We make servo drives and motors in modest numbers and sell them through dealers to builders of machine tools. We need a permanent-magnet AC servo motor for feed axes, with a brushless tachometer and an incremental encoder.

1. Torque: 35 Nm continuous at standstill, 105 Nm peak. Top speed 3000 rpm, reached without load in 0.1 s at peak torque.
2. Our drive feeds block currents from a 300 V link, 70 A continuous and 210 A peak. It needs three rotor position signals, 3 V per 1000 rpm, and a warning when the motor is too hot.
3. The motor hangs by its output face: pilot 130 j6, 3.5 mm high, and four 14 mm holes on a 215 mm circle. Shaft end 32 k6 x 60 with key 10 x 8 x 45 and an M12 centre thread.
4. The shaft end carries 2000 N across its middle. Bearings last 20,000 hours at 3000 rpm.
5. Rear face for feedback units: register 94 H7, four M5 threads on a 102 mm circle, and a 10 h6 shaft end standing out at least 20 mm. Supply it with an encoder that has a 58 mm synchro flange and a 6 mm shaft. Dealers must be able to change the encoder without disturbing the tachometer.
6. At most 750 mm long with the shaft, 220 mm wide and 280 mm high, with the power plug fitted and its cable leaving towards the output end. At most 70 kg, and fit to be lifted by a hoist.
7. IP65, among coolant and chips, at 0 to 40 °C. There is no cooling air or coolant supply at the axis.
8. The dealer chooses which of four directions the power cable leaves in.
9. 2,000 a year, at a middle price. Price matters more than the smallest size.
10. We have lathes, machining centres, presses, a winding shop, board assembly and a paint line. Regular suppliers provide castings, extrusions, forgings, mouldings, rubber parts, sheet metal and plating.

The designer's answer:

**What the axis asks for**

Three load cases size the motor:
- 35 Nm held at standstill, which is a heat problem.
- 105 Nm peak, which loads the magnets, key and drive.
- 2000 N on the shaft end, which loads the front bearing.

The 300 V link and the 70 A limit bound the winding's turns from above and below. The encoder will be changed in the field, so rotor position must not depend on it.

**Choices that set the layout**

| Question | Taken | Rejected | Why it loses |
|---|---|---|---|
| Magnets | ferrite, 300 mm stack | rare earth | At about 0.7 T instead of 0.3 T, a 130 mm stack would do. The brief has room for the long one and puts price first. |
| Body | sawn extrusion with two shields | die-cast body | 1° of draft over 415 mm is 7 mm a side, all to be bored out. |
| Fixed bearing | rear | front | Housing and shaft grow apart by 410 mm x 11.5e-6 x 85 K = 0.4 mm, which would go into the encoder's coupling. |
| Position and speed sensing | own housing ahead of the encoder | all from the encoder | Each encoder change would mean aligning it to the poles again. |
| Power exit | elbow | upright socket | Its top would stand at 228 mm, leaving 52 mm for the plug and the bend of a heavy cable. |

**Torque from ferrite**

The rotor has six poles. The stator has 36 slots, a 106 mm bore and 30 turns a phase. With an estimated 0.3 T in the gap, two conducting phases give 2 x 60 conductors x 0.3 T x 0.3 m x 0.053 m = 0.57 Nm/A. That is 61 A at 35 Nm, 184 A at 105 Nm, and 180 V at 3000 rpm. Ferrite loses about 0.2% of its flux per kelvin. If 0.3 T is a cold figure, 0.25 T is left at 106 °C, which takes 74 A and 222 A.

At peak, four slots a pole carry 5 x 184 A each. Half of that sum, 1,840 A, acts across 10 mm of magnet and gap: 184 kA/m. The magnet's own field adds about (0.4 - 0.3 T) / µ0 = 80 kA/m, and the sum of 264 stays below the 320 that it withstands. This is why the magnets are 9 mm thick. At 0 °C they withstand about 300, and the drive's full 210 A makes 290. That is too near on an estimated flux, so they need a more coercive grade.

Each row has five segments, stepped by 2°. Together they spread over one 10° slot pitch, which evens out cogging.

The magnets pull outward with 3.4 kg x 98,700 /s² x 0.0475 m = 16 kN at full speed. Shared round a 0.4 mm glass bandage, that is 2.5 kN on 120 mm², or 21 MPa. The running gap is 0.6 mm.

Rotor inertia is about 0.022 kg m², mostly core (0.011) and magnets (0.008). Reaching 3000 rpm takes 314 x 0.022 / 105 = 0.07 s.

**Getting the heat out**

Each phase has about 24 m of 9.8 mm² copper. Two hot phases in series make 0.12 Ω, so standstill torque costs about 450 W, or 650 W at 74 A. The pack is shrunk into the housing for direct contact, and grooves add surface to the housing's faces. I estimate 106 °C at the housing with 450 W, and more with 650 W, still to be tested.

The pack is 160.25 mm in a 160 mm bore. Heated to 150 °C, the housing opens by 0.49 mm and the pack drops in. At 106 °C aluminium outgrows steel by 0.16 mm, so 0.09 mm of grip remains: about 5 MPa x 0.15 m² x 0.1 friction x 0.08 m = 6 kNm. Two 8 mm pins in notched sheets back it up.

**Shaft and bearings**

The bearings, a 6308 in front and a 6306 behind, stand 410 mm apart. The shaft load acts 55.5 mm ahead of the front one, which carries 2000 x 465.5 / 410 = 2,270 N plus 100 N of rotor. With a capacity of about 41 kN it lasts (41 / 2.37)³ x 10⁶ / (60 x 3000) = 29,000 h. The rear bearing is loaded far less.

At the 32 mm shoulder, bending is 60 Nm / 3,217 mm³ = 19 MPa and peak torsion is 16 MPa. Tripled for the sharp corner, they combine to 100 MPa, against about 250 for C45 in fatigue. The key presses on its hub with 6.6 kN / 91 mm² = 72 MPa.

A wave spring on the output side of the front outer ring takes up the growth. Its 400 N is too little to shorten the front bearing's life. A retainer and a slotted nut hold the rear bearing.

**Hanging by the flange**

With the centre of mass taken 250 mm back, 59 kg gives 145 Nm. The upper two M8 screws of the front shield take it over 174 mm, about 420 N each. The housing's corners are cut back to 64.5 mm from the middle. This leaves 2.5 mm beside an 18 mm M12 screw head, and ledges for two lifting eyes.

**Pieces, materials and processes**

| Pieces | Material | Process | What it asks of the shape |
|---|---|---|---|
| Housing | aluminium 6063-T6 | extruded, bored, milled | one section over its length |
| Front shield | aluminium A356 | gravity die-cast, turned | thick flange, 1.5 mm stock |
| Rear shield, tacho housing and cover, encoder adapter, elbow, lid | aluminium A380 | die-cast, machined where needed | draft, thin ribs, cored holes |
| Stator and tacho sheets | electrical steel M400-50A | stamped | 0.5 mm sheet |
| Rotor sheets | steel DC01 | stamped | 3 mm sheet, as the flux is nearly steady |
| Shaft | steel C45 | turned, milled, ground | reliefs behind threads |
| Tacho hub | steel 11SMnPb30 | turned | plain steps |
| Rotor end plates, encoder plate | aluminium 6061-T6 | turned, drilled | round |
| Connector plate | aluminium 6061-T6 | milled | flat |
| Securing rings | stainless steel 304 | turned from tube | thin wall |
| Bearing retainer | steel S235 | laser-cut | flat |
| Slot liners | PET film | die-cut, folded | 0.25 mm |
| Slot wedges | phenolic laminate | sawn strip | constant section |
| Lead bush | silicone | moulded | tapered |
| Gaskets | nitrile | die-cut | flat |
| Tacho board | FR4 | etched, placed | ring |

At 1.2 million stator sheets a year a progressive die is the obvious tool. The front shield carries the whole motor through a 15 mm flange. Die casting tends to leave pores in such a section, so it is gravity cast.

Bearings, magnets, encoder, bellows coupling, sockets, seals, eyes and thermal switches are bought.

**Leads and feedback**

Three 10 mm² leads rise from the rear winding head through a bushed window into the elbow. Earth has its own screw in the housing. Two thermal switches in series use the socket's two small contacts. The elbow's screws stand on a 60 mm square, so it can face four ways.

The tachometer's magnet hub turns freely until its nut is tightened, which sets it to the motor's poles. Two looms stay inside the tachometer, and no cable runs outside.

**Assembly and service**

1. Wind and impregnate the stator, and shrink the housing onto it.
2. Build the rotor with both bearings and the rear shield. Guide it in from behind; the 90 mm front bearing passes the bore.
3. Fit the front shield, then the connector.
4. Fit and align the tachometer, then add cover, adapter and encoder.

To change an encoder, take out the plug under the adapter and loosen the coupling through its hole. Four M3 screws then release the encoder with its plate.

**Check against the brief**

| Need | Verdict |
|---|---|
| 35 Nm continuous | to be tested for heat |
| 105 Nm peak, 3000 rpm | 184 A; 180 V plus 22 V for resistance leaves 98 V for the inductance, still to be worked out; flux to be tested |
| 0.1 s to full speed | 0.07 s if peak torque lasts to 3000 rpm, which hangs on the same sum; a mean of 69 Nm will do |
| Drive current | 61 and 184 A, but not shown for hot magnets; their flux must be worked out, and below 0.262 T the stack must grow |
| Position signals, 3 V per 1000 rpm | provided; voltage to be tested |
| Heat warning | partly provided, switches open at 145 °C; to be tested at standstill with current in phases V and W only, as the winding's switch sits on U. Before release the housing's switch must move to the winding head of phase V, so that any two live phases include a watched one |
| Machine face and shaft end | met: pilot 130 j6 x 3.5, four 14 mm holes on 215, shaft 32 k6 x 60, key 10 x 8 x 45, M12 |
| 2000 N, 20,000 h | fatigue life met by calculation, 29,000 h; ordinary grease falls short near 106 °C, so high-temperature grease must be ordered; grease life to be tested |
| Rear face | met, register 94 H7, four M5 on 102, shaft end 10 h6 stands out 27 mm |
| Encoder change | met, one clamp and four M3 screws free it with its plate; the tachometer stays shut |
| Size | met, 674 x 195 x 253 mm; a plug up to 70 mm across fits over the housing |
| 70 kg, hoist | 59 kg estimated, to be weighed; two M8 eyes, 100 kg each at 45° |
| IP65, 0 to 40 °C | to be tested; first the shaft seal, drawn with its lip inwards, must be turned to face the coolant |
| Four cable directions | the elbow bolts on all four ways; whether the leads have enough slack to follow is to be tested |
| Middle price | not costed; to be worked out before release |

Weak spots, all to be mended before release:
- PET film and phenolic wedges are usually rated below the 145 °C at which the switches open. The heat test must show the slots staying cooler. An overload could still ruin them before the switches open, so both must be of class F material, good for 155 °C, which costs more.
- Nitrile under the connector plate is at the top of its range on a 106 °C housing. That figure is an estimate which a guard can only raise, so the seals on the housing must be of fluoro rubber, like the shaft's.
- That housing also needs a hot-surface label. A label stops no burn, so the instructions must require the machine builder to guard the motor against touch with a screen that lets air through, and the heat test must be run behind such a guard.

None of the changes named above is in the model yet: it still has the 320 kA/m magnets, bearings without special grease, the shaft seal's lip turned inwards, the second thermal switch on the housing, PET slot liners, phenolic wedges and nitrile gaskets, and it lacks the hot-surface label.

design.py (build123d, millimetres) builds the pieces and their assembly, and ends with product, the parts list, where each made piece names the folder of its shop programs. Its other words: bodies: what moves as one, the first standing still; joins: how the copies of a body hold; joints: a tree, each at 0 in the pose drawn; cables: drawn only; order: each copy with the way it comes from, and how far; show: about six seconds of the product at work; stands: false if it is held, hung or bolted down; mounted: what a wall, door or bench holds; part_of: the larger machine; carries: the load of its use; yearly: how many are made in a year; spec: the ratings, loads, sizes and flows of such a product; drives: what moves each axis. Part 1 of 3:

FILE: design.py
"""Permanent-magnet AC servo motor, frame 112 D: 35 N m, 3000 rpm, with brushless tachometer and incremental encoder."""

from math import atan2, cos, degrees, hypot, radians, sin, tan

from build123d import *


# Sizes along the motor are measured from the flange face, the output end positive. Half sections are (radius, z).
# Angles about the shaft run from the far side (0) over the top (90).

# Output face: pilot 130 j6, shaft end 32 k6 x 60, key DIN 6885 A, centre hole DIN 332 DR M12
FLANGE, FLANGE_T, FLANGE_CLIP = 192, 15, 19
AXIS_HEIGHT = FLANGE / 2
MOUNT_CIRCLE, MOUNT_HOLE = 215, 14
PILOT_D, PILOT_H = 130, 3.5
OUTPUT_D, OUTPUT_L, CENTRE_THREAD, CENTRE_CONE = 32, 60, 28, 17
KEY_W, KEY_H, KEY_L, KEY_SUNK = 10, 8, 45, 5

# Fits, threads and castings
SPIGOT_PLAY, SHIELD_PLAY, BEARING_GRIP, SHRINK_GRIP, PRESS_GRIP = 0.04, 0.1, 0.015, 0.25, 0.05
GLUE_GAP, CAP_GRIP = 0.06, 0.1
LEAD_IN, STOCK, DRAFT = 0.5, 0.6, 1.5
PITCH = {2.5: 0.45, 3: 0.5, 4: 0.7, 5: 0.8, 8: 1.25, 12: 1.75}
CLEAR = {2.5: 2.9, 3: 3.4, 4: 4.5, 5: 5.5, 8: 9}
WASHERS = {5: (5.1, 8.8, 1.6), 8: (8.1, 12.7, 2)}  # DIN 7980
DRILL_POINT = 118
PILOT_PIN = {4: (3.1, 8), 5: (4, 10.5)}  # cored ahead of the tap drill: diameter, depth
GASKET_T, GASKET_SET = 1, 0.8
THIN_GASKET_T, THIN_GASKET_SET = 0.5, 0.4
BIG_CORD, SMALL_CORD = 2, 1.5

# Housing
HOUSING_L, HOUSING_HALF, ARM_HALF, CORNER_R = 415, 95, 64.5, 9
SLOT_AT, SLOT_W, SLOT_DEEP = 39, 5.5, 3
GROOVES_AT, GROOVE_W, GROOVE_DEEP, RIB_TIP_R = (50.75, 58.75), 4.5, 6, 1
EXTRUDED_BORE, REGISTER_D, REGISTER_L, SHIELD_SPIGOT_L = 157, 161, 9, 8
SHIELD_SCREWS, SHIELD_THREAD = (116, 158), 22
EYES = ((-315, -83.5, -55), (-79, 83.5, 20))  # along, across, turned
EYE_THREAD = 15
HOUSING_END = -FLANGE_T - HOUSING_L
WINDOW_AT, WINDOW, WINDOW_R, BUSH_WALL = -397, (27, 27), 6, 1
EARTH_AT, EARTH_THREAD = (-417.5, 3), 9
SWITCH_AT, SWITCH_D, SWITCH_H = (-417, 15), 9, 4

# Stator: 36 slots, 6 poles, star, 30 turns a phase of 8 x 1.25 mm; 0.57 N m/A, 180 V at 3000 rpm
STATOR_D, STATOR_BORE, STACK_L, STACK_FRONT = 160, 106, 300, -66
STACK_REAR = STACK_FRONT - STACK_L
PINS_AT, PIN_D, PIN_L, PIN_SUNK = (-78, -290), 8, 18, 4  # from below, into notched sheets; they back up the shrink fit
NOTCH_W, NOTCH_L = 10, 12  # the pocket that the notched sheets form round each pin
STATOR_SHEET, CORE_STEEL = 0.5, "electrical steel M400-50A"  # strip that comes insulated on both sides
SLOTS, SLOT_MOUTH, SLOT_LIP, SLOT_START, SLOT_CENTRE, SLOT_R = 36, 2.5, 53.8, 55, 66.5, 4.1
LINER_T, LINER_CUFF, WEDGE_TOP, WEDGE_W = 0.25, 3, 56, 5.5
HEAD_NECK, HEAD_L = (4, 14), 34
TIERS = {"U": (70, 76.5), "V": (63, 69.5), "W": (56.5, 62.5)}
FIRST_SLOT = {"U": 0, "W": 2, "V": 4}
TAIL_L, LEAD_SPREAD = 6, 5.5
STAR_D, STAR_L, STAR_ANGLE = 10, 20, 270

# Rotor
POLES, SEGMENTS, SEGMENT_SKEW = 6, 5, 2
CORE_D, CORE_SEAT, ROTOR_SHEET = 86, 50, 3
MAGNET_D, MAGNET_W, MAGNET_L, BANDAGE_T = 104, 42, 59, 0.4  # epoxy fills the joints between the segments of a row
NIB_W, NIB_H = 8, 3
TIE_CIRCLE, TIES, TIE_L, TIE_NUT_H = 70, 3, 324, 5.1
END_PLATE_T, END_RIM_D, END_RIM_BORE, END_RIM_L, END_RIM_STEP = 5, 101.6, 94, 13, 4
RING_D, RING_L, RING_LIP, RING_GAP = 105, 9.5, 1.5, 0.2
CIRCLIP, CIRCLIP_GROOVE_W = (47, 2, 5.1, 6.9), 2.15  # DIN 471 50 x 2: groove, thickness, back, lugs

# Bearings (bore, outside, width) and shaft steps
FRONT_BEARING, FRONT_BEARING_AT = (40, 90, 23), -37
REAR_BEARING, REAR_BEARING_AT = (30, 72, 19), -445
SEAL, SEAL_AT = (35, 52, 7), -8
WAVE_SPRING, WAVE_ROOM = (78, 89, 0.8), 3
COLLAR_D, COLLAR_L, REAR_NECK_D = 58, 8, 38
LOCKNUT_D, LOCKNUT_L, LOCKNUT_PITCH = 44, 10.7, 1.5
HUB_SEAT_D, HUB_SHOULDER_D, HUB_AT, HUB_L, HUB_THREAD, HUB_NUT_H = 16, 22, -462, 22, 12, 12
STUB_D, STUB_END = 10, -562

# Shields
FRONT_HUB_D, FRONT_WEB, SPIGOT_BORE = 104, 11, 149
RIM_D, RIM_T, RIM_WEB = 190, 10, 7
LUG_R, LUG_FLANKS, LUG_RUN_OUT = 9, (50, 168), 15
REAR_HUB_D, REAR_L, REAR_RIBS, REAR_RIB_T = 138, 25, 24, 3.6
RETAINER_D, RETAINER_BORE, RETAINER_T, RETAINER_CIRCLE = 100, 62, 6, 86
BOSS_D, BOSS_CIRCLE, RECESS_L = 10, 106, 5

# Tachometer
TACHO_D, TACHO_L, TACHO_AT, TACHO_PARTING = 130, 52, HOUSING_END - REAR_L + RECESS_L, -27
TACHO_SPIGOT, TACHO_BAND, TACHO_FLOOR, TACHO_INSIDE = 128, 4.5, 5, 118
PAD_ANGLES, PAD, PAD_R = (112.5, 67.5), 30, 65.5
TACHO_SOCKET_HOLE, TACHO_SOCKET_DEEP, TACHO_SOCKET_SCREWS = 20, 10, 20
TACHO_STATOR_D, TACHO_BORE, TACHO_STACK_L, TACHO_STACK_AT, TACHO_SHEET = 60, 36, 8, -474, 0.5
TACHO_SLOTS, TACHO_SLOT_AT, TACHO_SLOT_D, TACHO_MOUTH = 18, 22.5, 5, 1.5
MAGNET_SEAT, TACHO_MAGNET_D, HALL_RING_D, HALL_RING_L = 28, 35, 40, 4
BOARD_D, BOARD_BORE, BOARD_T, BOARD_AT, POST_CIRCLE, POST_ANGLE = 90, 25, 1.6, -485.5, 79, 30
SOCKET_PLUG_AT, WINDING_PLUG_AT, CORE_PITCH = (35, PAD_ANGLES[0]), (35, 210), 2  # radius, angle; JST PH
COVER_D, COVER_END_D, COVER_L, COVER_SPIGOT = 124, 122, 38, 122
COVER_AT = TACHO_AT - TACHO_L + RECESS_L
COVER_SCREW_SEAT = 8

# Encoder mount: register 94 H7 with four M5 on 102; synchro flange 58 with a 50 pilot
ADAPTER_REGISTER, ADAPTER_CIRCLE = 94, 102
ADAPTER_AT = COVER_AT - COVER_L - THIN_GASKET_SET
ADAPTER_D, ADAPTER_T, ADAPTER_L, CUP_D, CUP_END_D = 120, 6, 41.5, 95, 91
ADAPTER_RIBS, ADAPTER_RIB_T, ADAPTER_RIB_R, SCALLOP_R = 12, 2.6, 54, 6
PLUG_AT, PLUG_ANGLE, PLUG_D, PLUG_PITCH, PLUG_SEAT = -24, 255, 12, 1.5, 45  # underneath
PLATE_AT, PLATE_D, PLATE_T, PLATE_SPIGOT, PLATE_CIRCLE = ADAPTER_AT - ADAPTER_L, 92, 4, 74, 83
ENCODER_AT, ENCODER_D, ENCODER_L = PLATE_AT - PLATE_T, 60, 32
ENCODER_PILOT, SYNCHRO_D, SYNCHRO_T, ENCODER_SHAFT = 50, 58, 3, 6
ENCODER_SOCKET_AT, ENCODER_SOCKET_ANGLE, ENCODER_PAD_R, ENCODER_CAP_TOP = -18.5, 68, 33, 56.5
ENCODER_WELL = (18, 10)
CLAMP_CIRCLE, CLAMP_ANGLE = 66, 125
COUPLING_D, COUPLING_L, COUPLING_AT = 22, 23, -553

# Power connector; its pieces have x along the motor and z up
CONNECTOR_AT, CONNECTOR_PLATE, CONNECTOR_PLATE_T = -403, (70, 91), 8
PLATE_SCREWS, ELBOW_SCREWS, LEAD_WAY = (40, 2 * SLOT_AT), 60, 43
ELBOW_FLANGE, ELBOW_FLANGE_T, ELBOW_W, ELBOW_H, ELBOW_WALL = 70, 4.5, 52, 51, 4
NECK_W, NECK_H, NECK_FACE = 45, 48.5, 31
SOCKET_HEIGHT, SOCKET_FLANGE, SOCKET_T, SOCKET_HOLE, SOCKET_SCREWS = 28, 46, 9, 30, 34
SLOPE, SLOPE_MIDDLE = 40, (-5, 34.7)
LID, LID_T, LID_HUMP_W, LID_SCREWS, LID_WALL = (47, 49), 2, 34, 42, 2.5
CONNECTOR_PLATE_Z = AXIS_HEIGHT + HOUSING_HALF + GASKET_SET
ELBOW_Z = CONNECTOR_PLATE_Z + CONNECTOR_PLATE_T + GASKET_SET

ON_BASE = (Align.CENTER, Align.CENTER, Align.MIN)
HANGING = (Align.CENTER, Align.CENTER, Align.MAX)


def polar(radius, angle):
    return radius * cos(radians(angle)), radius * sin(radians(angle))


def half_section(*points):
    """Corners (radius, z); a third number rounds the corner."""
    with BuildSketch(Plane.XZ) as section:
        Polygon(*[point[:2] for point in points], align=None)
        for r, z, corner in (point for point in points if len(point) > 2):
            fillet(section.vertices().sort_by_distance((r, z))[0], corner)
    return section.sketch


def band(inner, outer, z0, z1, corner=0):
    """Half section of a plain ring."""
    with BuildSketch(Plane.XZ) as section:
        with Locations(((inner + outer) / 2, (z0 + z1) / 2)):
            Rectangle(outer - inner, abs(z1 - z0))
        if corner:
            fillet(section.vertices(), corner)
    return section.sketch


def radial(angle, radius, z):
    """A plane that faces outward from the shaft, its x along the shaft."""
    return Plane((*polar(radius, angle), z), x_dir=(0, 0, 1), z_dir=(*polar(1, angle), 0))


def facing_rear(z):
    return Plane((0, 0, z), x_dir=(1, 0, 0), z_dir=(0, 0, -1))


def cord_groove(diameter, middle, cord):
    """Floor, rim and flanks of the groove for an O-ring in a spigot: 20% squeeze, 75% fill."""
    width = 2.7 if cord == BIG_CORD else 2
    return diameter / 2 - 0.8 * cord, diameter / 2 + 1, middle - width / 2, middle + width / 2


def tap_drill(size, depth, pitch=None):
    """Diameter and full depth of the core hole under a thread."""
    pitch = pitch or PITCH[size]
    return round(size - pitch, 2), round(depth + 2 * pitch, 1)


class TappedHole(BasePartObject):
    """A thread at its major diameter, with the core hole and the drill's point below it."""

    def __init__(self, size, depth, pitch=None):
        core, drilled = tap_drill(size, depth, pitch)
        point = core / 2 / tan(radians(DRILL_POINT / 2))
        section = half_section((0, 0), (size / 2, 0), (size / 2, -depth), (core / 2, -depth), (core / 2, -drilled), (0, -drilled - point))
        super().__init__(Solid.revolve(section.face(), 360, Axis.Z), mode=Mode.SUBTRACT)


class CoredHole(BasePartObject):
    """What a tapered pin of the die leaves."""

    def __init__(self, diameter, depth):
        tip = diameter / 2 - depth * tan(radians(DRAFT))
        super().__init__(Solid.make_cone(diameter / 2, tip, depth, facing_rear(0)), mode=Mode.SUBTRACT)


# ---------------------------------------------------------------- housing and shields

def housing_profile():
    with BuildSketch() as profile:
        Rectangle(2 * HOUSING_HALF, 2 * ARM_HALF)
        Rectangle(2 * ARM_HALF, 2 * HOUSING_HALF)
        fillet(profile.vertices().filter_by(lambda v: max(abs(v.X), abs(v.Y)) < ARM_HALF + 1), CORNER_R)
        with PolarLocations(HOUSING_HALF, 4):
            with GridLocations(0, 2 * SLOT_AT, 1, 2):
                RectangleRounded(2 * SLOT_DEEP, SLOT_W, 0.5, mode=Mode.SUBTRACT)
            with Locations([(0, side * at) for at in GROOVES_AT for side in (-1, 1)]):
                SlotOverall(2 * GROOVE_DEEP, GROOVE_W, mode=Mode.SUBTRACT)
        fillet(profile.vertices().filter_by(lambda v: max(abs(v.X), abs(v.Y)) > HOUSING_HALF - 0.01), RIB_TIP_R)
        Circle(EXTRUDED_BORE / 2, mode=Mode.SUBTRACT)
    return profile.sketch


HOUSING_FRONT_BORE = [(REGISTER_D / 2 + 1, 0), (REGISTER_D / 2, -1), (REGISTER_D / 2, -REGISTER_L), (STATOR_D / 2, -REGISTER_L - 2),
                      (STATOR_D / 2, STACK_REAR + FLANGE_T), (EXTRUDED_BORE / 2, STACK_REAR + FLANGE_T)]
HOUSING_REAR_BORE = [(REGISTER_D / 2 + 1, -HOUSING_L), (REGISTER_D / 2, 1 - HOUSING_L), (REGISTER_D / 2, REGISTER_L - HOUSING_L), (EXTRUDED_BORE / 2, REGISTER_L - HOUSING_L)]
HOUSING_TOP = Plane((0, HOUSING_HALF, FLANGE_T), x_dir=(0, 0, 1), z_dir=(0, 1, 0))  # x along the motor from the flange face
PLATE_THREAD, WINDOW_DEEP, PIN_SEAT = 11, 19, PIN_D - 0.04


def make_housing():
    with BuildPart() as housing:
        extrude(housing_profile(), -HOUSING_L)
        revolve(half_section((0, 0), *HOUSING_FRONT_BORE, *HOUSING_REAR_BORE[::-1], (0, -HOUSING_L)), Axis.Z, mode=Mode.SUBTRACT)
        with Locations(Plane.XY, facing_rear(-HOUSING_L)), GridLocations(*SHIELD_SCREWS, 2, 2):
            TappedHole(8, SHIELD_THREAD)
        with Locations(HOUSING_TOP.offset(ARM_HALF - HOUSING_HALF)), Locations([eye[:2] for eye in EYES]):
            TappedHole(8, EYE_THREAD)
        with Locations(HOUSING_TOP.offset(-SLOT_DEEP)), Locations((CONNECTOR_AT, 0)), GridLocations(*PLATE_SCREWS, 2, 2):
            TappedHole(5, PLATE_THREAD)
        with BuildSketch(HOUSING_TOP), Locations((WINDOW_AT, 0)):
            RectangleRounded(*WINDOW, WINDOW_R)
        extrude(amount=-WINDOW_DEEP, mode=Mode.SUBTRACT)
        with Locations(HOUSING_TOP):
            with Locations(EARTH_AT):
                TappedHole(5, EARTH_THREAD)
            with Locations(SWITCH_AT):
                Hole((SWITCH_D + 0.2) / 2, SWITCH_H)
        with Locations([radial(270, HOUSING_HALF, z + FLANGE_T) for z in PINS_AT]):
            Hole(PIN_SEAT / 2, WINDOW_DEEP)
    return housing.part


def make_lead_bush():
    """Lines the window's edges; z = 0 is the housing's top."""
    with BuildPart() as bush:
        with BuildSketch(facing_rear(0)):
            RectangleRounded(WINDOW[0] + 0.2, WINDOW[1] + 0.2, WINDOW_R + 0.1)
        extrude(amount=WINDOW_DEEP - 1, taper=0.6)
        with BuildSketch():
            RectangleRounded(WINDOW[0] + 2.4, WINDOW[1] + 2.4, WINDOW_R + 1.2)
        extrude(amount=BUSH_WALL)
        with BuildSketch(facing_rear(BUSH_WALL)):
            RectangleRounded(WINDOW[0] - 2 * BUSH_WALL + 0.2, WINDOW[1] - 2 * BUSH_WALL + 0.2, WINDOW_R - BUSH_WALL + 0.1)
        extrude(amount=WINDOW_DEEP + 1, taper=0.6, mode=Mode.SUBTRACT)
    return bush.part


SHIELD_SPIGOT_R = (REGISTER_D - SHIELD_PLAY) / 2
FRONT_STOCK = 1.5
FRONT_HUB_END, FRONT_SPIGOT_END = FRONT_BEARING_AT - 1, -FLANGE_T - SHIELD_SPIGOT_L
FRONT_SEAT_R, SPRING_SEAT = FRONT_BEARING[1] / 2 + 0.01, FRONT_BEARING_AT + FRONT_BEARING[2] + WAVE_ROOM
FLANGE_REACH, FRONT_LIP_R, PILOT_RECESS = 124, 21, (35, 57)
FRONT_PILOT = [(PILOT_RECESS[1] - 2, PILOT_H), (PILOT_D / 2 - LEAD_IN, PILOT_H), (PILOT_D / 2, PILOT_H - LEAD_IN), (PILOT_D / 2, 0), (FLANGE_REACH, 0)]
FRONT_SEAL_SEAT = [(SEAL[1] / 2 + LEAD_IN, PILOT_H), (SEAL[1] / 2, PILOT_H - 1.5), (SEAL[1] / 2, SEAL_AT), (FRONT_LIP_R, SEAL_AT), (FRONT_LIP_R, SPRING_SEAT)]
FRONT_SPIGOT = [(SPIGOT_BORE / 2 - 2, FRONT_SPIGOT_END), (SHIELD_SPIGOT_R - LEAD_IN, FRONT_SPIGOT_END), (SHIELD_SPIGOT_R, FRONT_SPIGOT_END + LEAD_IN), (SHIELD_SPIGOT_R, -FLANGE_T), (FLANGE_REACH, -FLANGE_T)]
FRONT_SEAT = [(FRONT_SEAT_R + 1, FRONT_HUB_END), (FRONT_SEAT_R, FRONT_HUB_END + 1), (FRONT_SEAT_R, SPRING_SEAT), (FRONT_LIP_R, SPRING_SEAT)]
FRONT_GROOVE = cord_groove(REGISTER_D, -FLANGE_T - SHIELD_SPIGOT_L / 2, BIG_CORD)
FRONT_COUNTERBORE = (14, 8.6)


def front_shield_casting():
    k = FRONT_STOCK
    with BuildPart() as casting:
        with BuildSketch(facing_rear(k)) as plate:
            Rectangle(FLANGE, FLANGE)
            chamfer(plate.vertices(), FLANGE_CLIP)
            fillet(plate.vertices(), 3)
        extrude(amount=FLANGE_T + 2 * k, taper=DRAFT)
        revolve(band(0, SHIELD_SPIGOT_R - 1, -FLANGE_T - k, k), Axis.Z, mode=Mode.SUBTRACT)
        revolve(half_section(  # pilot, web, spigot and bearing hub
            (0, SPRING_SEAT - k), (0, PILOT_H + k),
            (PILOT_RECESS[0], PILOT_H + k), (PILOT_RECESS[0] + 3, 0, 3), (PILOT_RECESS[1] - 3, 0, 3), (PILOT_RECESS[1], PILOT_H + k),
            (PILOT_D / 2 + k, PILOT_H + k), (PILOT_D / 2 + k + 0.3, k), (SHIELD_SPIGOT_R + k + 0.4, k), (SHIELD_SPIGOT_R + k + 0.4, -FLANGE_T - k),
            (SHIELD_SPIGOT_R + k, FRONT_SPIGOT_END - k), (SPIGOT_BORE / 2, FRONT_SPIGOT_END - k), (SPIGOT_BORE / 2 - 0.7, -FRONT_WEB, 4),
            (FRONT_HUB_D / 2 + 1.1, -FRONT_WEB, 4), (FRONT_HUB_D / 2, FRONT_HUB_END - k),
            (FRONT_SEAT_R - k, FRONT_HUB_END - k), (FRONT_SEAT_R - k - 1, SPRING_SEAT - k)), Axis.Z)
    return casting.part


def make_front_shield():
    with BuildPart() as shield:
        add(front_shield_casting())
        revolve(half_section(*FRONT_SEAL_SEAT[::-1], *FRONT_PILOT, *FRONT_SPIGOT[::-1], (FRONT_HUB_D / 2 + 2, FRONT_HUB_END), *FRONT_SEAT[:-1]), Axis.Z, mode=Mode.INTERSECT)
        revolve(band(*FRONT_GROOVE), Axis.Z, mode=Mode.SUBTRACT)
        with PolarLocations(MOUNT_CIRCLE / 2, 4, 45):
            Hole(MOUNT_HOLE / 2)
        with GridLocations(*SHIELD_SCREWS, 2, 2):
            CounterBoreHole(CLEAR[8] / 2, FRONT_COUNTERBORE[0] / 2, FRONT_COUNTERBORE[1])
    return shield.part


REAR_SEAT_R, REAR_FACE = REAR_BEARING[1] / 2, RECESS_L - REAR_L
REAR_SHOULDER = REAR_BEARING_AT - HOUSING_END
REAR_RING_END, REAR_SHOULDER_R = REAR_SHOULDER + REAR_BEARING[2] - 0.25, RETAINER_BORE / 2
REAR_SPIGOT = [(SPIGOT_BORE / 2 - 1, SHIELD_SPIGOT_L), (SHIELD_SPIGOT_R - LEAD_IN, SHIELD_SPIGOT_L), (SHIELD_SPIGOT_R, SHIELD_SPIGOT_L - LEAD_IN), (SHIELD_SPIGOT_R, 0), (109, 0)]
REAR_SEAT = [(REAR_SEAT_R + LEAD_IN, REAR_RING_END), (REAR_SEAT_R, REAR_RING_END - LEAD_IN), (REAR_SEAT_R, REAR_SHOULDER), (REAR_SHOULDER_R, REAR_SHOULDER), (REAR_SHOULDER_R, REAR_FACE)]
REAR_RECESS = [(TACHO_SPIGOT / 2 + LEAD_IN, -REAR_L), (TACHO_SPIGOT / 2, LEAD_IN - REAR_L), (TACHO_SPIGOT / 2, REAR_FACE), (REAR_SHOULDER_R, REAR_FACE)]
REAR_GROOVE = cord_groove(REGISTER_D, SHIELD_SPIGOT_L / 2, BIG_CORD)
BOSS_THREAD = 11


def rear_shield_lug():
    """Round its screw on +x, with flanks that run out into the rim."""
    screw = Vector(hypot(*SHIELD_SCREWS) / 2, 0)
    outer, inner = (screw + Vector(polar(LUG_R, angle)) for angle in LUG_FLANKS)
    run_out = outer + Vector(polar(LUG_RUN_OUT, LUG_FLANKS[0] + 90))
    with BuildPart() as lug:
        with BuildSketch(facing_rear(STOCK)):
            with BuildLine():
                CenterArc(screw, LUG_R, 0, LUG_FLANKS[0])
                Polyline(outer, run_out, inner)
                CenterArc(screw, LUG_R, LUG_FLANKS[1], 180 - LUG_FLANKS[1])
                mirror(about=Plane.XZ)
            make_face()
        extrude(amount=RIM_T + STOCK, taper=DRAFT)
    return lug.part


def rear_shield_casting():
    k, rim, hub, lug = STOCK, RIM_D / 2, REAR_HUB_D / 2, rear_shield_lug()
    with BuildPart() as casting:
        with BuildSketch(facing_rear(1 - RIM_WEB)), PolarLocations(80, REAR_RIBS):
            Rectangle(28, REAR_RIB_T)
        extrude(amount=REAR_L - RIM_WEB + 2, taper=DRAFT)
        revolve(half_section((hub - 2, 0), (rim - 2, 0), (rim - 2, 0.5 - RIM_T), (hub, 0.5 - REAR_L), (hub - 2, 0.5 - REAR_L)), Axis.Z, mode=Mode.INTERSECT)
        revolve(half_section(
            (rim, k), (rim - 0.3, -RIM_T), (rim - 3.5, -RIM_T), (rim - 4, -RIM_WEB, 1), (hub + 0.5, -RIM_WEB, 1.5), (hub, -REAR_L),
            (TACHO_SPIGOT / 2 - k, -REAR_L), (TACHO_SPIGOT / 2 - k - 0.3, REAR_FACE - k), (REAR_SHOULDER_R - k, REAR_FACE - k), (REAR_SHOULDER_R - k + 0.3, REAR_SHOULDER + k),
            (REAR_SEAT_R - k - 0.6, REAR_SHOULDER + k), (REAR_SEAT_R - 0.4, REAR_RING_END + k), (REAR_SEAT_R + 5, REAR_RING_END + k), (REAR_SEAT_R + 5.7, REAR_SHOULDER, 1.5),
            (hub - 5, REAR_SHOULDER, 1.5), (hub - 4.4, -1.5, 1.5), (SPIGOT_BORE / 2, -1.5, 1.5), (SPIGOT_BORE / 2 + 0.6, SHIELD_SPIGOT_L + k),
            (SHIELD_SPIGOT_R + 0.4, SHIELD_SPIGOT_L + k), (SHIELD_SPIGOT_R + 0.7, k)), Axis.Z)
        with Locations([Rot(0, 0, degrees(atan2(place.position.Y, place.position.X))) for place in corners(*SHIELD_SCREWS)]):
            add(lug)
        with Locations(facing_rear(-RIM_T)), GridLocations(*SHIELD_SCREWS, 2, 2):
            CoredHole(CLEAR[8] + 0.4, RIM_T + k)
        with BuildSketch(Plane.XY.offset(REAR_SHOULDER - 1)), PolarLocations(RETAINER_CIRCLE / 2, 4):
            Circle(BOSS_D / 2 + 0.7)
        extrude(amount=REAR_RING_END + k - REAR_SHOULDER + 1, taper=2)
        with BuildSketch(Plane.XY.offset(REAR_SHOULDER - 1)), PolarLocations(BOSS_CIRCLE / 2, 4, 45):
            Circle(BOSS_D / 2 + 0.5)
        extrude(amount=12, taper=2)
        with Locations((0, 0, REAR_RING_END + k)), PolarLocations(RETAINER_CIRCLE / 2, 4):
            CoredHole(*PILOT_PIN[5])
        with Locations(facing_rear(REAR_FACE - k)):
            with PolarLocations(RETAINER_CIRCLE / 2, 4):
                CoredHole(5.6, 11)
            with PolarLocations(BOSS_CIRCLE / 2, 4, 45):
                CoredHole(*PILOT_PIN[5])
    return casting.part


def make_rear_shield():
    with BuildPart() as shield:
        add(rear_shield_casting())
        revolve(half_section(*REAR_SEAT[::-1], (RETAINER_D / 2, REAR_RING_END), *REAR_SPIGOT, (REAR_SPIGOT[-1][0], -REAR_L - 1), (REAR_RECESS[0][0] + 1, -REAR_L - 1), *REAR_RECESS[1:-1]), Axis.Z, mode=Mode.INTERSECT)
        revolve(band(*REAR_GROOVE), Axis.Z, mode=Mode.SUBTRACT)
        with Locations((0, 0, REAR_RING_END)), PolarLocations(RETAINER_CIRCLE / 2, 4):
            TappedHole(5, BOSS_THREAD + 1)
        with Locations(facing_rear(REAR_FACE)), PolarLocations(BOSS_CIRCLE / 2, 4, 45):
            TappedHole(5, BOSS_THREAD)
    return shield.part


def make_bearing_retainer():
    with BuildPart() as retainer:
        with BuildSketch():
            Circle(RETAINER_D / 2)
            Circle(RETAINER_BORE / 2, mode=Mode.SUBTRACT)
            with PolarLocations(RETAINER_CIRCLE / 2, 4):
                Circle(CLEAR[5] / 2, mode=Mode.SUBTRACT)
        extrude(amount=RETAINER_T)
    return retainer.part


# ---------------------------------------------------------------- stator

TOOTH_LEAN = 180 / SLOTS


def slot_half_width(x, inset=0):
    return (SLOT_R - inset) / cos(radians(TOOTH_LEAN)) - (SLOT_CENTRE - x) * tan(radians(TOOTH_LEAN))


def slot_outline(start, inset=0):
    """A pear-shaped slot between parallel teeth, along +x from start."""
    x, y = polar(SLOT_R - inset, 90 + TOOTH_LEAN)
    with BuildSketch() as slot:
        with BuildLine():
            Polyline((SLOT_CENTRE + x, y), (start, slot_half_width(start, inset)), (start, -slot_half_width(start, inset)), (SLOT_CENTRE + x, -y))
            ThreePointArc((SLOT_CENTRE + x, -y), (SLOT_CENTRE + SLOT_R - inset, 0), (SLOT_CENTRE + x, y))
        make_face()
    return slot.sketch


def slot_punch():
    mouth = [(STATOR_BORE / 2 - 1, SLOT_MOUTH / 2), (SLOT_LIP, SLOT_MOUTH / 2), (SLOT_START, slot_half_width(SLOT_START))]
    with BuildSketch() as punch:
        add(slot_outline(SLOT_START))
        Polygon(*[(x, -y) for x, y in mouth], *mouth[::-1], align=None)
    return punch.sketch


def pin_notch():
    with BuildSketch() as notch, Locations((0, -STATOR_D / 2)):
        RectangleRounded(NOTCH_W, 2 * PIN_SUNK + 1, 0.5)
    return notch.sketch


def make_stator_lamination(notched=False):
    punch = slot_punch()
    with BuildPart() as lamination:
        with BuildSketch():
            Circle((STATOR_D + SHRINK_GRIP) / 2)
            Circle(STATOR_BORE / 2, mode=Mode.SUBTRACT)
            with PolarLocations(0, SLOTS):
                add(punch, mode=Mode.SUBTRACT)
            if notched:
                add(pin_notch(), mode=Mode.SUBTRACT)
        extrude(amount=STATOR_SHEET)
    return lamination.part


def make_notched_lamination():
    return make_stator_lamination(notched=True)


def make_slot_liner():
    outside, inside = slot_outline(SLOT_START), slot_outline(SLOT_START - 1, LINER_T)
    with BuildPart() as liner:
        with BuildSketch():
            add(outside)
            add(inside, mode=Mode.SUBTRACT)
        extrude(amount=STACK_L / 2 + LINER_CUFF, both=True)
    return liner.part


WEDGE_HALF = [(SLOT_LIP + 0.2, 1.5), (SLOT_START, WEDGE_W / 2), (WEDGE_TOP, WEDGE_W / 2)]
WEDGE_SECTION = [*[(x, -y) for x, y in WEDGE_HALF], *WEDGE_HALF[::-1]]


def make_slot_wedge():
    with BuildPart() as wedge:
        with BuildSketch():
            Polygon(*WEDGE_SECTION, align=None)
        extrude(amount=STACK_L / 2 + LINER_CUFF, both=True)
    return wedge.part


def make_winding(phase):
    """One phase: twelve coil sides, two slots a pole, with its own tier in each winding head."""
    inner, outer = TIERS[phase]
    straight, tier, end = (STACK_L / 2 + z for z in (*HEAD_NECK, HEAD_L))
    sides = [Rot(0, 0, 360 / SLOTS * (FIRST_SLOT[phase] + pair + pole * SLOTS // POLES)) for pole in range(POLES) for pair in (0, 1)]
    neck = [(WEDGE_TOP + 0.3, straight), (SLOT_CENTRE + 2, straight), (outer - 0.4, tier), (outer - 0.4, tier + 4), (inner + 0.3, tier + 4), (inner + 0.3, tier)]
    with BuildPart() as side:
        extrude(slot_outline(WEDGE_TOP, LINER_T), straight, both=True)
        for way in (1, -1):
            extrude(half_section(*[(r, way * z) for r, z in neck]), 2.4, both=True)
    with BuildPart() as winding:
        for way in (1, -1):
            revolve(band(inner, outer, way * tier, way * end, 2.5), Axis.Z)
        with Locations(sides):
            add(side.part)
        if phase != "U":  # the start of an inner tier is led out over the outer ones
            with BuildSketch(Plane.YZ.offset(LEAD_SPREAD if phase == "W" else -LEAD_SPREAD)):
                Polygon((inner + 1, 4 - end), (inner + 1, -end - TAIL_L), (TIERS["U"][1], -end - TAIL_L), (TIERS["U"][1], -end - 0.5),
                        (outer - 1.5, -end - 0.5), (outer - 1.5, 4 - end), align=None)
            extrude(amount=2.5, both=True)
    return winding.part


def make_phase_barrier(inside, outside):
    with BuildPart() as barrier:
        revolve(band(TIERS[inside][1], TIERS[outside][0], -9, 9), Axis.Z)
    return barrier.part


def make_star_point():
    """The sleeve in which the ends of the three phases are crimped together."""
    with BuildPart() as sleeve:
        Cylinder(STAR_D / 2, STAR_L, align=ON_BASE)
        fillet(sleeve.edges().sort_by(Axis.Z)[-1], 3)
    return sleeve.part


def make_thermal_switch():
    with BuildPart() as switch:
        Cylinder(SWITCH_D / 2, SWITCH_H, align=ON_BASE)
        fillet(switch.edges().sort_by(Axis.Z)[-1], 1)
    return switch.part


# ---------------------------------------------------------------- rotor

CORE_FRONT, CORE_REAR = STACK_FRONT + END_PLATE_T, STACK_REAR - END_PLATE_T - 7
CIRCLIP_GROOVE = (CIRCLIP[0] / 2, CORE_SEAT / 2 + 1, STACK_REAR - END_PLATE_T - CIRCLIP_GROOVE_W, STACK_REAR - END_PLATE_T)
REAR_SHOULDER_AT = REAR_BEARING_AT + REAR_BEARING[2]
LOCKNUT_END, HUB_END = REAR_BEARING_AT - LOCKNUT_L - 2, HUB_AT - HUB_L
HUB_THREAD_END = HUB_END - HUB_NUT_H - 2
# Ground steps: diameter, from, to
JOURNALS = [(OUTPUT_D + 0.01, OUTPUT_L, 0), (SEAL[0], 0, SPRING_SEAT - 1), (FRONT_BEARING[0] + BEARING_GRIP, SPRING_SEAT - 1, FRONT_BEARING_AT),
            (CORE_SEAT + PRESS_GRIP, CORE_FRONT, CORE_REAR), (REAR_BEARING[0] + BEARING_GRIP, REAR_SHOULDER_AT, REAR_BEARING_AT + 0.5),
            (HUB_SEAT_D - 0.03, HUB_AT, HUB_END + 0.5), (STUB_D, HUB_THREAD_END, STUB_END)]
TURNED_STEPS = [(CORE_SEAT, FRONT_BEARING_AT, CORE_FRONT + COLLAR_L), (COLLAR_D, CORE_FRONT + COLLAR_L, CORE_FRONT), (REAR_NECK_D, CORE_REAR, REAR_SHOULDER_AT),
                (REAR_BEARING[0], REAR_BEARING_AT - 0.5, LOCKNUT_END), (HUB_SHOULDER_D, LOCKNUT_END, HUB_AT), (HUB_THREAD, HUB_END + 0.5, HUB_THREAD_END)]


def shaft_outline(stock=0):
    """From the output end, every outside corner chamfered; stock is left on the ground steps."""
    steps, points = sorted(JOURNALS + TURNED_STEPS, key=lambda step: -step[1]), []
    for before, (d, a, b), after in zip([(0,), *steps], steps, [*steps[1:], (0,)]):
        left = stock if (d, a, b) in JOURNALS else 0
        r, edge, chamfered = d / 2 + left, d / 2 - LEAD_IN, LEAD_IN + left
        points += [(edge, a), (r, a - chamfered)] if d - before[0] > 3 * LEAD_IN else [(r, a)]
        points += [(r, b + chamfered), (edge, b)] if d - after[0] > 3 * LEAD_IN else [(r, b)]
    return points


THREAD_RELIEFS = [(REAR_BEARING[0] / 2 - 1.1, REAR_BEARING[0] / 2 + 1, REAR_BEARING_AT - 0.5, REAR_BEARING_AT + 1.5),
                  (HUB_THREAD / 2 - 0.75, HUB_THREAD / 2 + 1, HUB_END - 1.5, HUB_END + 0.5)]
KEYWAY_W = KEY_W - 0.02  # P9
NIB_WAY = (CORE_REAR - NIB_W, STACK_FRONT + NIB_W / 2)


def make_shaft():
    with BuildPart() as shaft:
        revolve(half_section((0, OUTPUT_L), *shaft_outline(), (0, STUB_END)), Axis.Z)
        for groove in (*THREAD_RELIEFS, CIRCLIP_GROOVE):
            revolve(band(*groove), Axis.Z, mode=Mode.SUBTRACT)
        with BuildSketch(radial(90, OUTPUT_D / 2 - KEY_SUNK, OUTPUT_L / 2)):
            SlotOverall(KEY_L, KEYWAY_W)
        extrude(amount=KEY_H, mode=Mode.SUBTRACT)
        with BuildSketch(radial(90, CORE_SEAT / 2 - NIB_H - 0.3, sum(NIB_WAY) / 2)):
            SlotOverall(NIB_WAY[1] - NIB_WAY[0], NIB_W)
        extrude(amount=2 * NIB_H, mode=Mode.SUBTRACT)
        with Locations((0, 0, OUTPUT_L)):
            TappedHole(12, CENTRE_THREAD)
            CounterSinkHole(6, CENTRE_CONE / 2, 5, counter_sink_angle=60)
    return shaft.part


def make_key():
    with BuildPart() as key:
        with BuildSketch():
            SlotOverall(KEY_L, KEY_W)
        extrude(amount=KEY_H)
        chamfer(key.edges().group_by(Axis.Z)[-1], 0.4)
    return key.part


def make_rotor_lamination():
    with BuildPart() as lamination:
        with BuildSketch():
            Circle(CORE_D / 2)
            Circle(CORE_SEAT / 2, mode=Mode.SUBTRACT)
            with Locations((0, CORE_SEAT / 2)):
                Rectangle(NIB_W - 0.1, 2 * NIB_H)
            with PolarLocations(TIE_CIRCLE / 2, TIES, 30):
                Circle(CLEAR[5] / 2, mode=Mode.SUBTRACT)
        extrude(amount=ROTOR_SHEET)
    return lamination.part


END_PLATE_OUTSIDE = [(END_RIM_D / 2 - LEAD_IN, END_RIM_L), (END_RIM_D / 2, END_RIM_L - LEAD_IN), (END_RIM_D / 2, END_RIM_STEP), (MAGNET_D / 2, END_RIM_STEP - 2), (MAGNET_D / 2, 0)]
END_PLATE_INSIDE = [(END_RIM_BORE / 2, END_RIM_L), (END_RIM_BORE / 2 - 2, END_PLATE_T), (CORE_SEAT / 2 + 1, END_PLATE_T), (CORE_SEAT / 2, END_PLATE_T - 1), (CORE_SEAT / 2, 0)]


def make_rotor_end_plate():
    with BuildPart() as plate:
        revolve(half_section(*END_PLATE_OUTSIDE, *END_PLATE_INSIDE[::-1]), Axis.Z)
        with PolarLocations(TIE_CIRCLE / 2, TIES, 30):
            Hole(CLEAR[5] / 2)
    return plate.part


def make_magnet():
    with BuildPart() as magnet:
        with BuildSketch():
            Circle(MAGNET_D / 2)
            Circle(CORE_D / 2, mode=Mode.SUBTRACT)
            Rectangle(MAGNET_D, MAGNET_W, align=(Align.MIN, Align.CENTER), mode=Mode.INTERSECT)
        extrude(amount=MAGNET_L)
    return magnet.part


def make_bandage():
    end = [(END_RIM_D / 2, END_RIM_L - 1), *END_PLATE_OUTSIDE[2:4]]
    inside = [*[(r, STACK_L / 2 + z) for r, z in end], *[(r, -STACK_L / 2 - z) for r, z in end[::-1]]]
    with BuildPart() as bandage:
        revolve(half_section(*inside, *[(r + BANDAGE_T, z) for r, z in inside[::-1]]), Axis.Z)
    return bandage.part


RING_BORE_R = (END_RIM_D + RING_GAP) / 2 + BANDAGE_T
RING_INSIDE = [(RING_BORE_R + 0.3, RING_LIP - RING_L), (RING_BORE_R, RING_LIP - RING_L + 0.8), (RING_BORE_R, 0), (END_RIM_BORE / 2, 0), (END_RIM_BORE / 2, RING_LIP)]


def make_securing_ring():
    with BuildPart() as ring:
        revolve(half_section(*RING_INSIDE, (RING_D / 2 - LEAD_IN, RING_LIP), (RING_D / 2, RING_LIP - LEAD_IN), (RING_D / 2, RING_LIP - RING_L)), Axis.Z)
    return ring.part


def bearing_split(size):
    return size[0] / 2 + 0.16 * (size[1] - size[0])


def ball_track(size, play=0):
    with BuildSketch(Plane.XZ) as ball, Locations(((size[0] + size[1]) / 4, size[2] / 2)):
        Circle(0.15 * (size[1] - size[0]) + play)
    return ball.sketch


def make_inner_ring(size):
    with BuildPart() as ring:
        revolve(band(size[0] / 2, bearing_split(size), 0, size[2], 0.8), Axis.Z)
        revolve(ball_track(size, 0.05), Axis.Z, mode=Mode.SUBTRACT)
    return ring.part


def make_outer_ring(size):
    with BuildPart() as ring:
        revolve(band(bearing_split(size) + 0.05, size[1] / 2, 0, size[2], 0.8), Axis.Z)
        for face in (0, size[2]):
            revolve(band(bearing_split(size) - 1, size[1] / 2 - 6, face - 0.7, face + 0.7), Axis.Z, mode=Mode.SUBTRACT)
        revolve(ball_track(size), Axis.Z)
    return ring.part


def make_wave_spring():
    inner, outer, thick = WAVE_SPRING
    rise = (WAVE_ROOM + 0.2 - thick) / 2
    rims = [Edge.make_spline([Vector(*polar(d / 2, a), rise * (1 - cos(radians(4 * a)))) for a in range(0, 360, 15)], periodic=True) for d in (inner, outer)]
    with BuildPart() as spring:
        add(Solid.extrude(Face.make_surface_from_curves(*rims), (0, 0, thick)))
    return spring.part


def make_shaft_seal():
    lip, rim, width = SEAL[0] / 2, SEAL[1] / 2 + 0.05, SEAL[2]
    with BuildPart() as seal:
        revolve(half_section((rim, 0), (rim, width), (lip + 0.8, width), (lip + 0.8, 3.5), (lip - 0.05, 2.2), (lip - 0.05, 1.8), (lip + 1, 0.8), (lip + 2.6, 0.8),
                             (lip + 2.6, width - 2), (rim - 1.8, width - 2), (rim - 1.8, 0)), Axis.Z)
    return seal.part


def make_locknut():
    with BuildPart() as nut:
        revolve(half_section((REAR_BEARING[0] / 2, 0), (LOCKNUT_D / 2, 0), (LOCKNUT_D / 2, LOCKNUT_L - 2), (19, LOCKNUT_L), (REAR_BEARING[0] / 2, LOCKNUT_L)), Axis.Z)
        with PolarLocations(LOCKNUT_D / 2, 4):
            Box(4, 5, 3 * LOCKNUT_L, mode=Mode.SUBTRACT)
    return nut.part


# ---------------------------------------------------------------- tachometer

TACHO_SPIGOT_R = (TACHO_SPIGOT - SPIGOT_PLAY) / 2
TACHO_SHOULDER = TACHO_STACK_AT + TACHO_STACK_L - TACHO_AT
TACHO_BOSS_END, TACHO_SEAT, TACHO_POST_END = TACHO_STACK_AT - TACHO_AT, RECESS_L - TACHO_L, BOARD_AT - TACHO_AT
TACHO_THROAT = TACHO_STATOR_D / 2 - 1.5
TACHO_FRONT = [(TACHO_THROAT, 0), (TACHO_SPIGOT_R - 0.3, 0), (TACHO_SPIGOT_R, -0.3), (TACHO_SPIGOT_R, -RECESS_L - 0.4), (TACHO_D / 2 + 1, -RECESS_L - 0.4)]
TACHO_STATOR_SEAT = [(TACHO_STATOR_D / 2 + LEAD_IN, TACHO_BOSS_END), (TACHO_STATOR_D / 2, TACHO_BOSS_END + LEAD_IN), (TACHO_STATOR_D / 2, TACHO_SHOULDER), (TACHO_THROAT, TACHO_SHOULDER)]
TACHO_RECESS = [(COVER_SPIGOT / 2 + LEAD_IN, -TACHO_L), (COVER_SPIGOT / 2, LEAD_IN - TACHO_L), (COVER_SPIGOT / 2, TACHO_SEAT), (BOSS_CIRCLE / 2 - 7, TACHO_SEAT)]
TACHO_RIM = [(COVER_SPIGOT / 2 - 1, -TACHO_L), (TACHO_SPIGOT / 2 - 0.3, -TACHO_L), (TACHO_SPIGOT / 2, 0.3 - TACHO_L), (TACHO_SPIGOT / 2, TACHO_BAND - TACHO_L), (TACHO_D / 2 + 1, TACHO_BAND - TACHO_L)]
TACHO_GROOVE = cord_groove(TACHO_SPIGOT, -RECESS_L / 2, SMALL_CORD)
POST_THREAD, COVER_THREAD, SOCKET_THREAD = 8, 10, 4.5


def tacho_housing_casting():
    k, r, inside = STOCK, TACHO_D / 2, TACHO_INSIDE / 2
    pad_side = [(r - 4, TACHO_PARTING - PAD / 2), (PAD_R - 0.3, TACHO_PARTING - PAD / 2), (PAD_R, TACHO_PARTING), (PAD_R - 0.3, TACHO_PARTING + PAD / 2), (r - 4, TACHO_PARTING + PAD / 2)]
    with BuildPart() as pad:
        with BuildSketch(Plane.XY.offset(TACHO_PARTING)), Locations((r - 1, 0)):
            Rectangle(8, PAD)
        extrude(amount=PAD / 2, both=True, taper=DRAFT)
        extrude(half_section(*pad_side), PAD, both=True, mode=Mode.INTERSECT)
    with BuildPart() as casting:
        revolve(half_section(
            (TACHO_THROAT - 0.8, k), (r - 0.5, k), (r, TACHO_PARTING), (r - 0.5, -TACHO_L - k), (inside + 1.3, -TACHO_L - k), (inside, -TACHO_FLOOR, 1),
            (TACHO_THROAT + 6, -TACHO_FLOOR, 1.5), (TACHO_THROAT + 5.4, TACHO_BOSS_END), (TACHO_STATOR_D / 2 - 0.4, TACHO_BOSS_END),
            (TACHO_STATOR_D / 2 - 0.8, TACHO_SHOULDER - k), (TACHO_THROAT - 0.3, TACHO_SHOULDER - k)), Axis.Z)
        with Locations([Rot(0, 0, angle) for angle in PAD_ANGLES]):
            add(pad.part)
        with BuildSketch(facing_rear(1 - TACHO_FLOOR)), PolarLocations(BOSS_CIRCLE / 2 + 2.5, 4):
            SlotOverall(BOSS_D + 6, BOSS_D + 0.2)
        extrude(amount=1 - TACHO_FLOOR - TACHO_SEAT + k, taper=DRAFT)
        with BuildSketch(facing_rear(1 - TACHO_FLOOR)), PolarLocations(POST_CIRCLE / 2 - 2.5, 3, -POST_ANGLE):
            SlotOverall(13, 7.8)
        extrude(amount=1 - TACHO_FLOOR - TACHO_POST_END, taper=DRAFT)
        with BuildSketch(facing_rear(1 - TACHO_FLOOR)), PolarLocations(inside + 0.3, 1, -PAD_ANGLES[0]):  # keeps the socket's threads blind
            RectangleRounded(6, 27, 1.5)
        extrude(amount=PAD / 2 - TACHO_PARTING - TACHO_FLOOR + 1, taper=DRAFT)
        with Locations((0, 0, k)):
            with PolarLocations(BOSS_CIRCLE / 2 + 3.5, 4):
                CoredHole(7, 26)
            with PolarLocations(POST_CIRCLE / 2 - 3.5, 3, POST_ANGLE):
                CoredHole(4.6, 13)
        with Locations(facing_rear(TACHO_SEAT - k)), PolarLocations(BOSS_CIRCLE / 2, 4):
            CoredHole(*PILOT_PIN[4])
    return casting.part


def make_tacho_housing():
    with BuildPart() as housing:
        add(tacho_housing_casting())
        clear = TACHO_D / 2 + 4
        revolve(half_section(*TACHO_FRONT, (clear, TACHO_FRONT[-1][1]), (clear, TACHO_RIM[-1][1]), *TACHO_RIM[:0:-1], *TACHO_RECESS, (TACHO_STATOR_D / 2 + LEAD_IN, TACHO_SEAT), *TACHO_STATOR_SEAT), Axis.Z, mode=Mode.INTERSECT)
        revolve(band(*TACHO_GROOVE), Axis.Z, mode=Mode.SUBTRACT)
        with PolarLocations(BOSS_CIRCLE / 2, 4, 45):
            Hole(CLEAR[5] / 2, TACHO_FLOOR + 2)
        with Locations(facing_rear(TACHO_SEAT)), PolarLocations(BOSS_CIRCLE / 2, 4):
            TappedHole(4, COVER_THREAD)
        with Locations(facing_rear(TACHO_POST_END)), PolarLocations(POST_CIRCLE / 2, 3, -POST_ANGLE):
            TappedHole(3, POST_THREAD)
        with Locations(radial(PAD_ANGLES[0], PAD_R - 0.5, TACHO_PARTING)):
            Box(PAD + 4, PAD + 1, 2, align=ON_BASE, mode=Mode.SUBTRACT)
            Hole(TACHO_SOCKET_HOLE / 2, TACHO_SOCKET_DEEP)
            with GridLocations(TACHO_SOCKET_SCREWS, TACHO_SOCKET_SCREWS, 2, 2):
                TappedHole(2.5, SOCKET_THREAD)
    return housing.part


def tacho_slot_punch():
    with BuildSketch() as punch:
        with Locations((TACHO_SLOT_AT, 0)):
            Circle(TACHO_SLOT_D / 2)
            Rectangle(TACHO_SLOT_AT - TACHO_BORE / 2 + 1, TACHO_MOUTH, align=(Align.MAX, Align.CENTER))
    return punch.sketch


def make_tacho_lamination():
    punch = tacho_slot_punch()
    with BuildPart() as lamination:
        with BuildSketch():
            Circle((TACHO_STATOR_D - GLUE_GAP) / 2)
            Circle(TACHO_BORE / 2, mode=Mode.SUBTRACT)
            with PolarLocations(0, TACHO_SLOTS):
                add(punch, mode=Mode.SUBTRACT)
        extrude(amount=TACHO_SHEET)
    return lamination.part


def make_tacho_winding():
    with BuildPart() as winding:
        with PolarLocations(TACHO_SLOT_AT, TACHO_SLOTS):
            Cylinder(TACHO_SLOT_D / 2 - 0.02, TACHO_STACK_L + 5)
        for way in (1, -1):
            revolve(band(TACHO_SLOT_AT - 3.5, TACHO_SLOT_AT + 3.5, way * (TACHO_STACK_L / 2 + 0.8), way * (TACHO_STACK_L / 2 + 4.8), 1.5), Axis.Z)
    return winding.part


HUB_COLLAR = (TACHO_STACK_AT - HUB_AT, HALL_RING_L - HUB_L)
HUB_R, HUB_COLLAR_R = (MAGNET_SEAT - GLUE_GAP) / 2, 16
HUB_OUTSIDE = [(HUB_R - LEAD_IN, 0), (HUB_R, -LEAD_IN), (HUB_R, HUB_COLLAR[0]), (HUB_COLLAR_R, HUB_COLLAR[0]),
               (HUB_COLLAR_R, HUB_COLLAR[1]), (HUB_R, HUB_COLLAR[1]), (HUB_R, LEAD_IN - HUB_L), (HUB_R - LEAD_IN, -HUB_L)]


def make_tacho_hub():
    with BuildPart() as hub:
        revolve(half_section((HUB_SEAT_D / 2, -LEAD_IN), (HUB_SEAT_D / 2 + LEAD_IN, 0), *HUB_OUTSIDE, (HUB_SEAT_D / 2, -HUB_L)), Axis.Z)
    return hub.part


def make_ring(bore, outside, length):
    """Magnet rings and washers."""
    with BuildPart() as ring:
        revolve(band(bore / 2, outside / 2, 0, length), Axis.Z)
    return ring.part


def make_tacho_board():
    """Its parts face the rear: x is the motor's, y and z are turned over."""
    with BuildPart() as board:
        with BuildSketch():
            Circle(BOARD_D / 2)
            Circle(BOARD_BORE / 2, mode=Mode.SUBTRACT)
            with PolarLocations(POST_CIRCLE / 2, 3, -POST_ANGLE):
                Circle(1.6, mode=Mode.SUBTRACT)
        extrude(amount=BOARD_T)
    return board.part


COVER_SPIGOT_R, COVER_FLOOR, COVER_REGISTER_L, COVER_THROAT = (COVER_SPIGOT - SPIGOT_PLAY) / 2, 7 - COVER_L, 3, 15
COVER_FRONT = [(ADAPTER_CIRCLE / 2 - 7, 0), (COVER_SPIGOT_R - 0.3, 0), (COVER_SPIGOT_R, -0.3), (COVER_SPIGOT_R, -RECESS_L - 0.2), (COVER_D / 2 + 1, -RECESS_L - 0.2)]
COVER_REGISTER = [(ADAPTER_REGISTER / 2 + LEAD_IN, -COVER_L), (ADAPTER_REGISTER / 2, LEAD_IN - COVER_L), (ADAPTER_REGISTER / 2, COVER_REGISTER_L - COVER_L), (COVER_THROAT - 1, COVER_REGISTER_L - COVER_L)]
COVER_GROOVE = cord_groove(COVER_SPIGOT, -RECESS_L / 2, SMALL_CORD)

def tacho_cover_casting():
    k, register = STOCK, ADAPTER_REGISTER / 2
    with BuildPart() as casting:
        revolve(half_section(
            (57.5, k), (COVER_D / 2 + 0.15, k), (COVER_END_D / 2, -COVER_L - k), (register - k, -COVER_L - k), (register - k - 0.2, COVER_REGISTER_L - COVER_L - k),
            (COVER_THROAT, COVER_REGISTER_L - COVER_L - k), (COVER_THROAT + 0.3, COVER_FLOOR), (register + 1, COVER_FLOOR, 2), (register + 4, COVER_FLOOR - 3, 2), (56.5, COVER_FLOOR - 3, 1.5)), Axis.Z)
        with BuildSketch(Plane.XY.offset(COVER_FLOOR - 3.5)), PolarLocations(BOSS_CIRCLE / 2, 4):
            Circle(7)
        extrude(amount=k - COVER_FLOOR + 3.5, taper=DRAFT)
        with BuildSketch(Plane.XY.offset(COVER_FLOOR - 3.5)), PolarLocations(ADAPTER_CIRCLE / 2 + 1.5, 4, 45):
            SlotOverall(BOSS_D + 3.6, BOSS_D + 0.6)
        extrude(amount=12, taper=2)
        with Locations(facing_rear(-COVER_L - k)), PolarLocations(ADAPTER_CIRCLE / 2, 4, 45):
            CoredHole(*PILOT_PIN[5])
        with Locations(facing_rear(-COVER_L - k)), PolarLocations(BOSS_CIRCLE / 2, 4):
            CoredHole(9, COVER_L + k - COVER_SCREW_SEAT)
        with Locations((0, 0, k)), PolarLocations(BOSS_CIRCLE / 2, 4):
            CoredHole(CLEAR[4] - 0.3, COVER_SCREW_SEAT - 1)
    return casting.part


def make_tacho_cover():
    with BuildPart() as cover:
        add(tacho_cover_casting())
        revolve(half_section((COVER_THROAT - 1, 0), *COVER_FRONT[1:], (COVER_FRONT[-1][0], -COVER_L), *COVER_REGISTER), Axis.Z, mode=Mode.INTERSECT)
        revolve(band(*COVER_GROOVE), Axis.Z, mode=Mode.SUBTRACT)
        with PolarLocations(BOSS_CIRCLE / 2, 4):
            Hole(CLEAR[4] / 2, COVER_SCREW_SEAT + 1)
        with Locations(facing_rear(-COVER_L)), PolarLocations(ADAPTER_CIRCLE / 2, 4, 45):
            TappedHole(5, BOSS_THREAD)
    return cover.part


M23_R, M23_BORE_R = 11.5, 10
M23_CAP_R = M23_R - CAP_GRIP / 2
M23_PINS = [polar(radius, 360 * i / count) for radius, count in ((6.5, 9), (2.5, 3)) for i in range(count)]


def make_tacho_socket():
    """Twelve-pole flange socket; z = 0 is the back of its flange."""
    with BuildPart() as socket:
        with BuildSketch():
            RectangleRounded(26, 26, 3)
            with GridLocations(TACHO_SOCKET_SCREWS, TACHO_SOCKET_SCREWS, 2, 2):
                Circle(CLEAR[2.5] / 2, mode=Mode.SUBTRACT)
        extrude(amount=2)
        revolve(half_section((0, -8), (TACHO_SOCKET_HOLE / 2 - 0.2, -8), (TACHO_SOCKET_HOLE / 2 - 0.2, 1), (M23_R, 1), (M23_R, 20), (M23_BORE_R, 20), (M23_BORE_R, 8), (0, 8)), Axis.Z)
        with Locations((0, 0, 8)), Locations(M23_PINS):
            Cylinder(0.5, 7, align=ON_BASE)
    return socket.part


def make_tacho_cap():
    with BuildPart() as cap:
        revolve(half_section((M23_CAP_R, 0), (13.3, 0), (13.3, 12.5), (13.8, 12.5), (13.8, 18), (13.3, 18.5), (0, 18.5), (0, 15.2), (M23_CAP_R, 15.2)), Axis.Z)
        with Locations((0, 0, 13)), PolarLocations(14, 36):
            Box(1, 0.9, 6, align=ON_BASE, mode=Mode.SUBTRACT)
        for r in (6, 10.5):
            revolve(band(r, r + 0.6, 18.2, 19), Axis.Z, mode=Mode.SUBTRACT)
    return cap.part


# ---------------------------------------------------------------- encoder mount

ADAPTER_SPIGOT_R, ADAPTER_SPIGOT_L, ADAPTER_END_T = (ADAPTER_REGISTER - SPIGOT_PLAY) / 2, 2.8, 7
ADAPTER_FRONT = [(40, ADAPTER_SPIGOT_L), (ADAPTER_SPIGOT_R - LEAD_IN, ADAPTER_SPIGOT_L), (ADAPTER_SPIGOT_R, ADAPTER_SPIGOT_L - LEAD_IN), (ADAPTER_SPIGOT_R, 0), (ADAPTER_D / 2 + 1, 0)]
ADAPTER_BORE = [(PLATE_SPIGOT / 2 + LEAD_IN, -ADAPTER_L), (PLATE_SPIGOT / 2, LEAD_IN - ADAPTER_L), (PLATE_SPIGOT / 2, ADAPTER_END_T + 1 - ADAPTER_L)]
PLATE_SCREW_THREAD, PLUG_THREAD = 8, 10.5
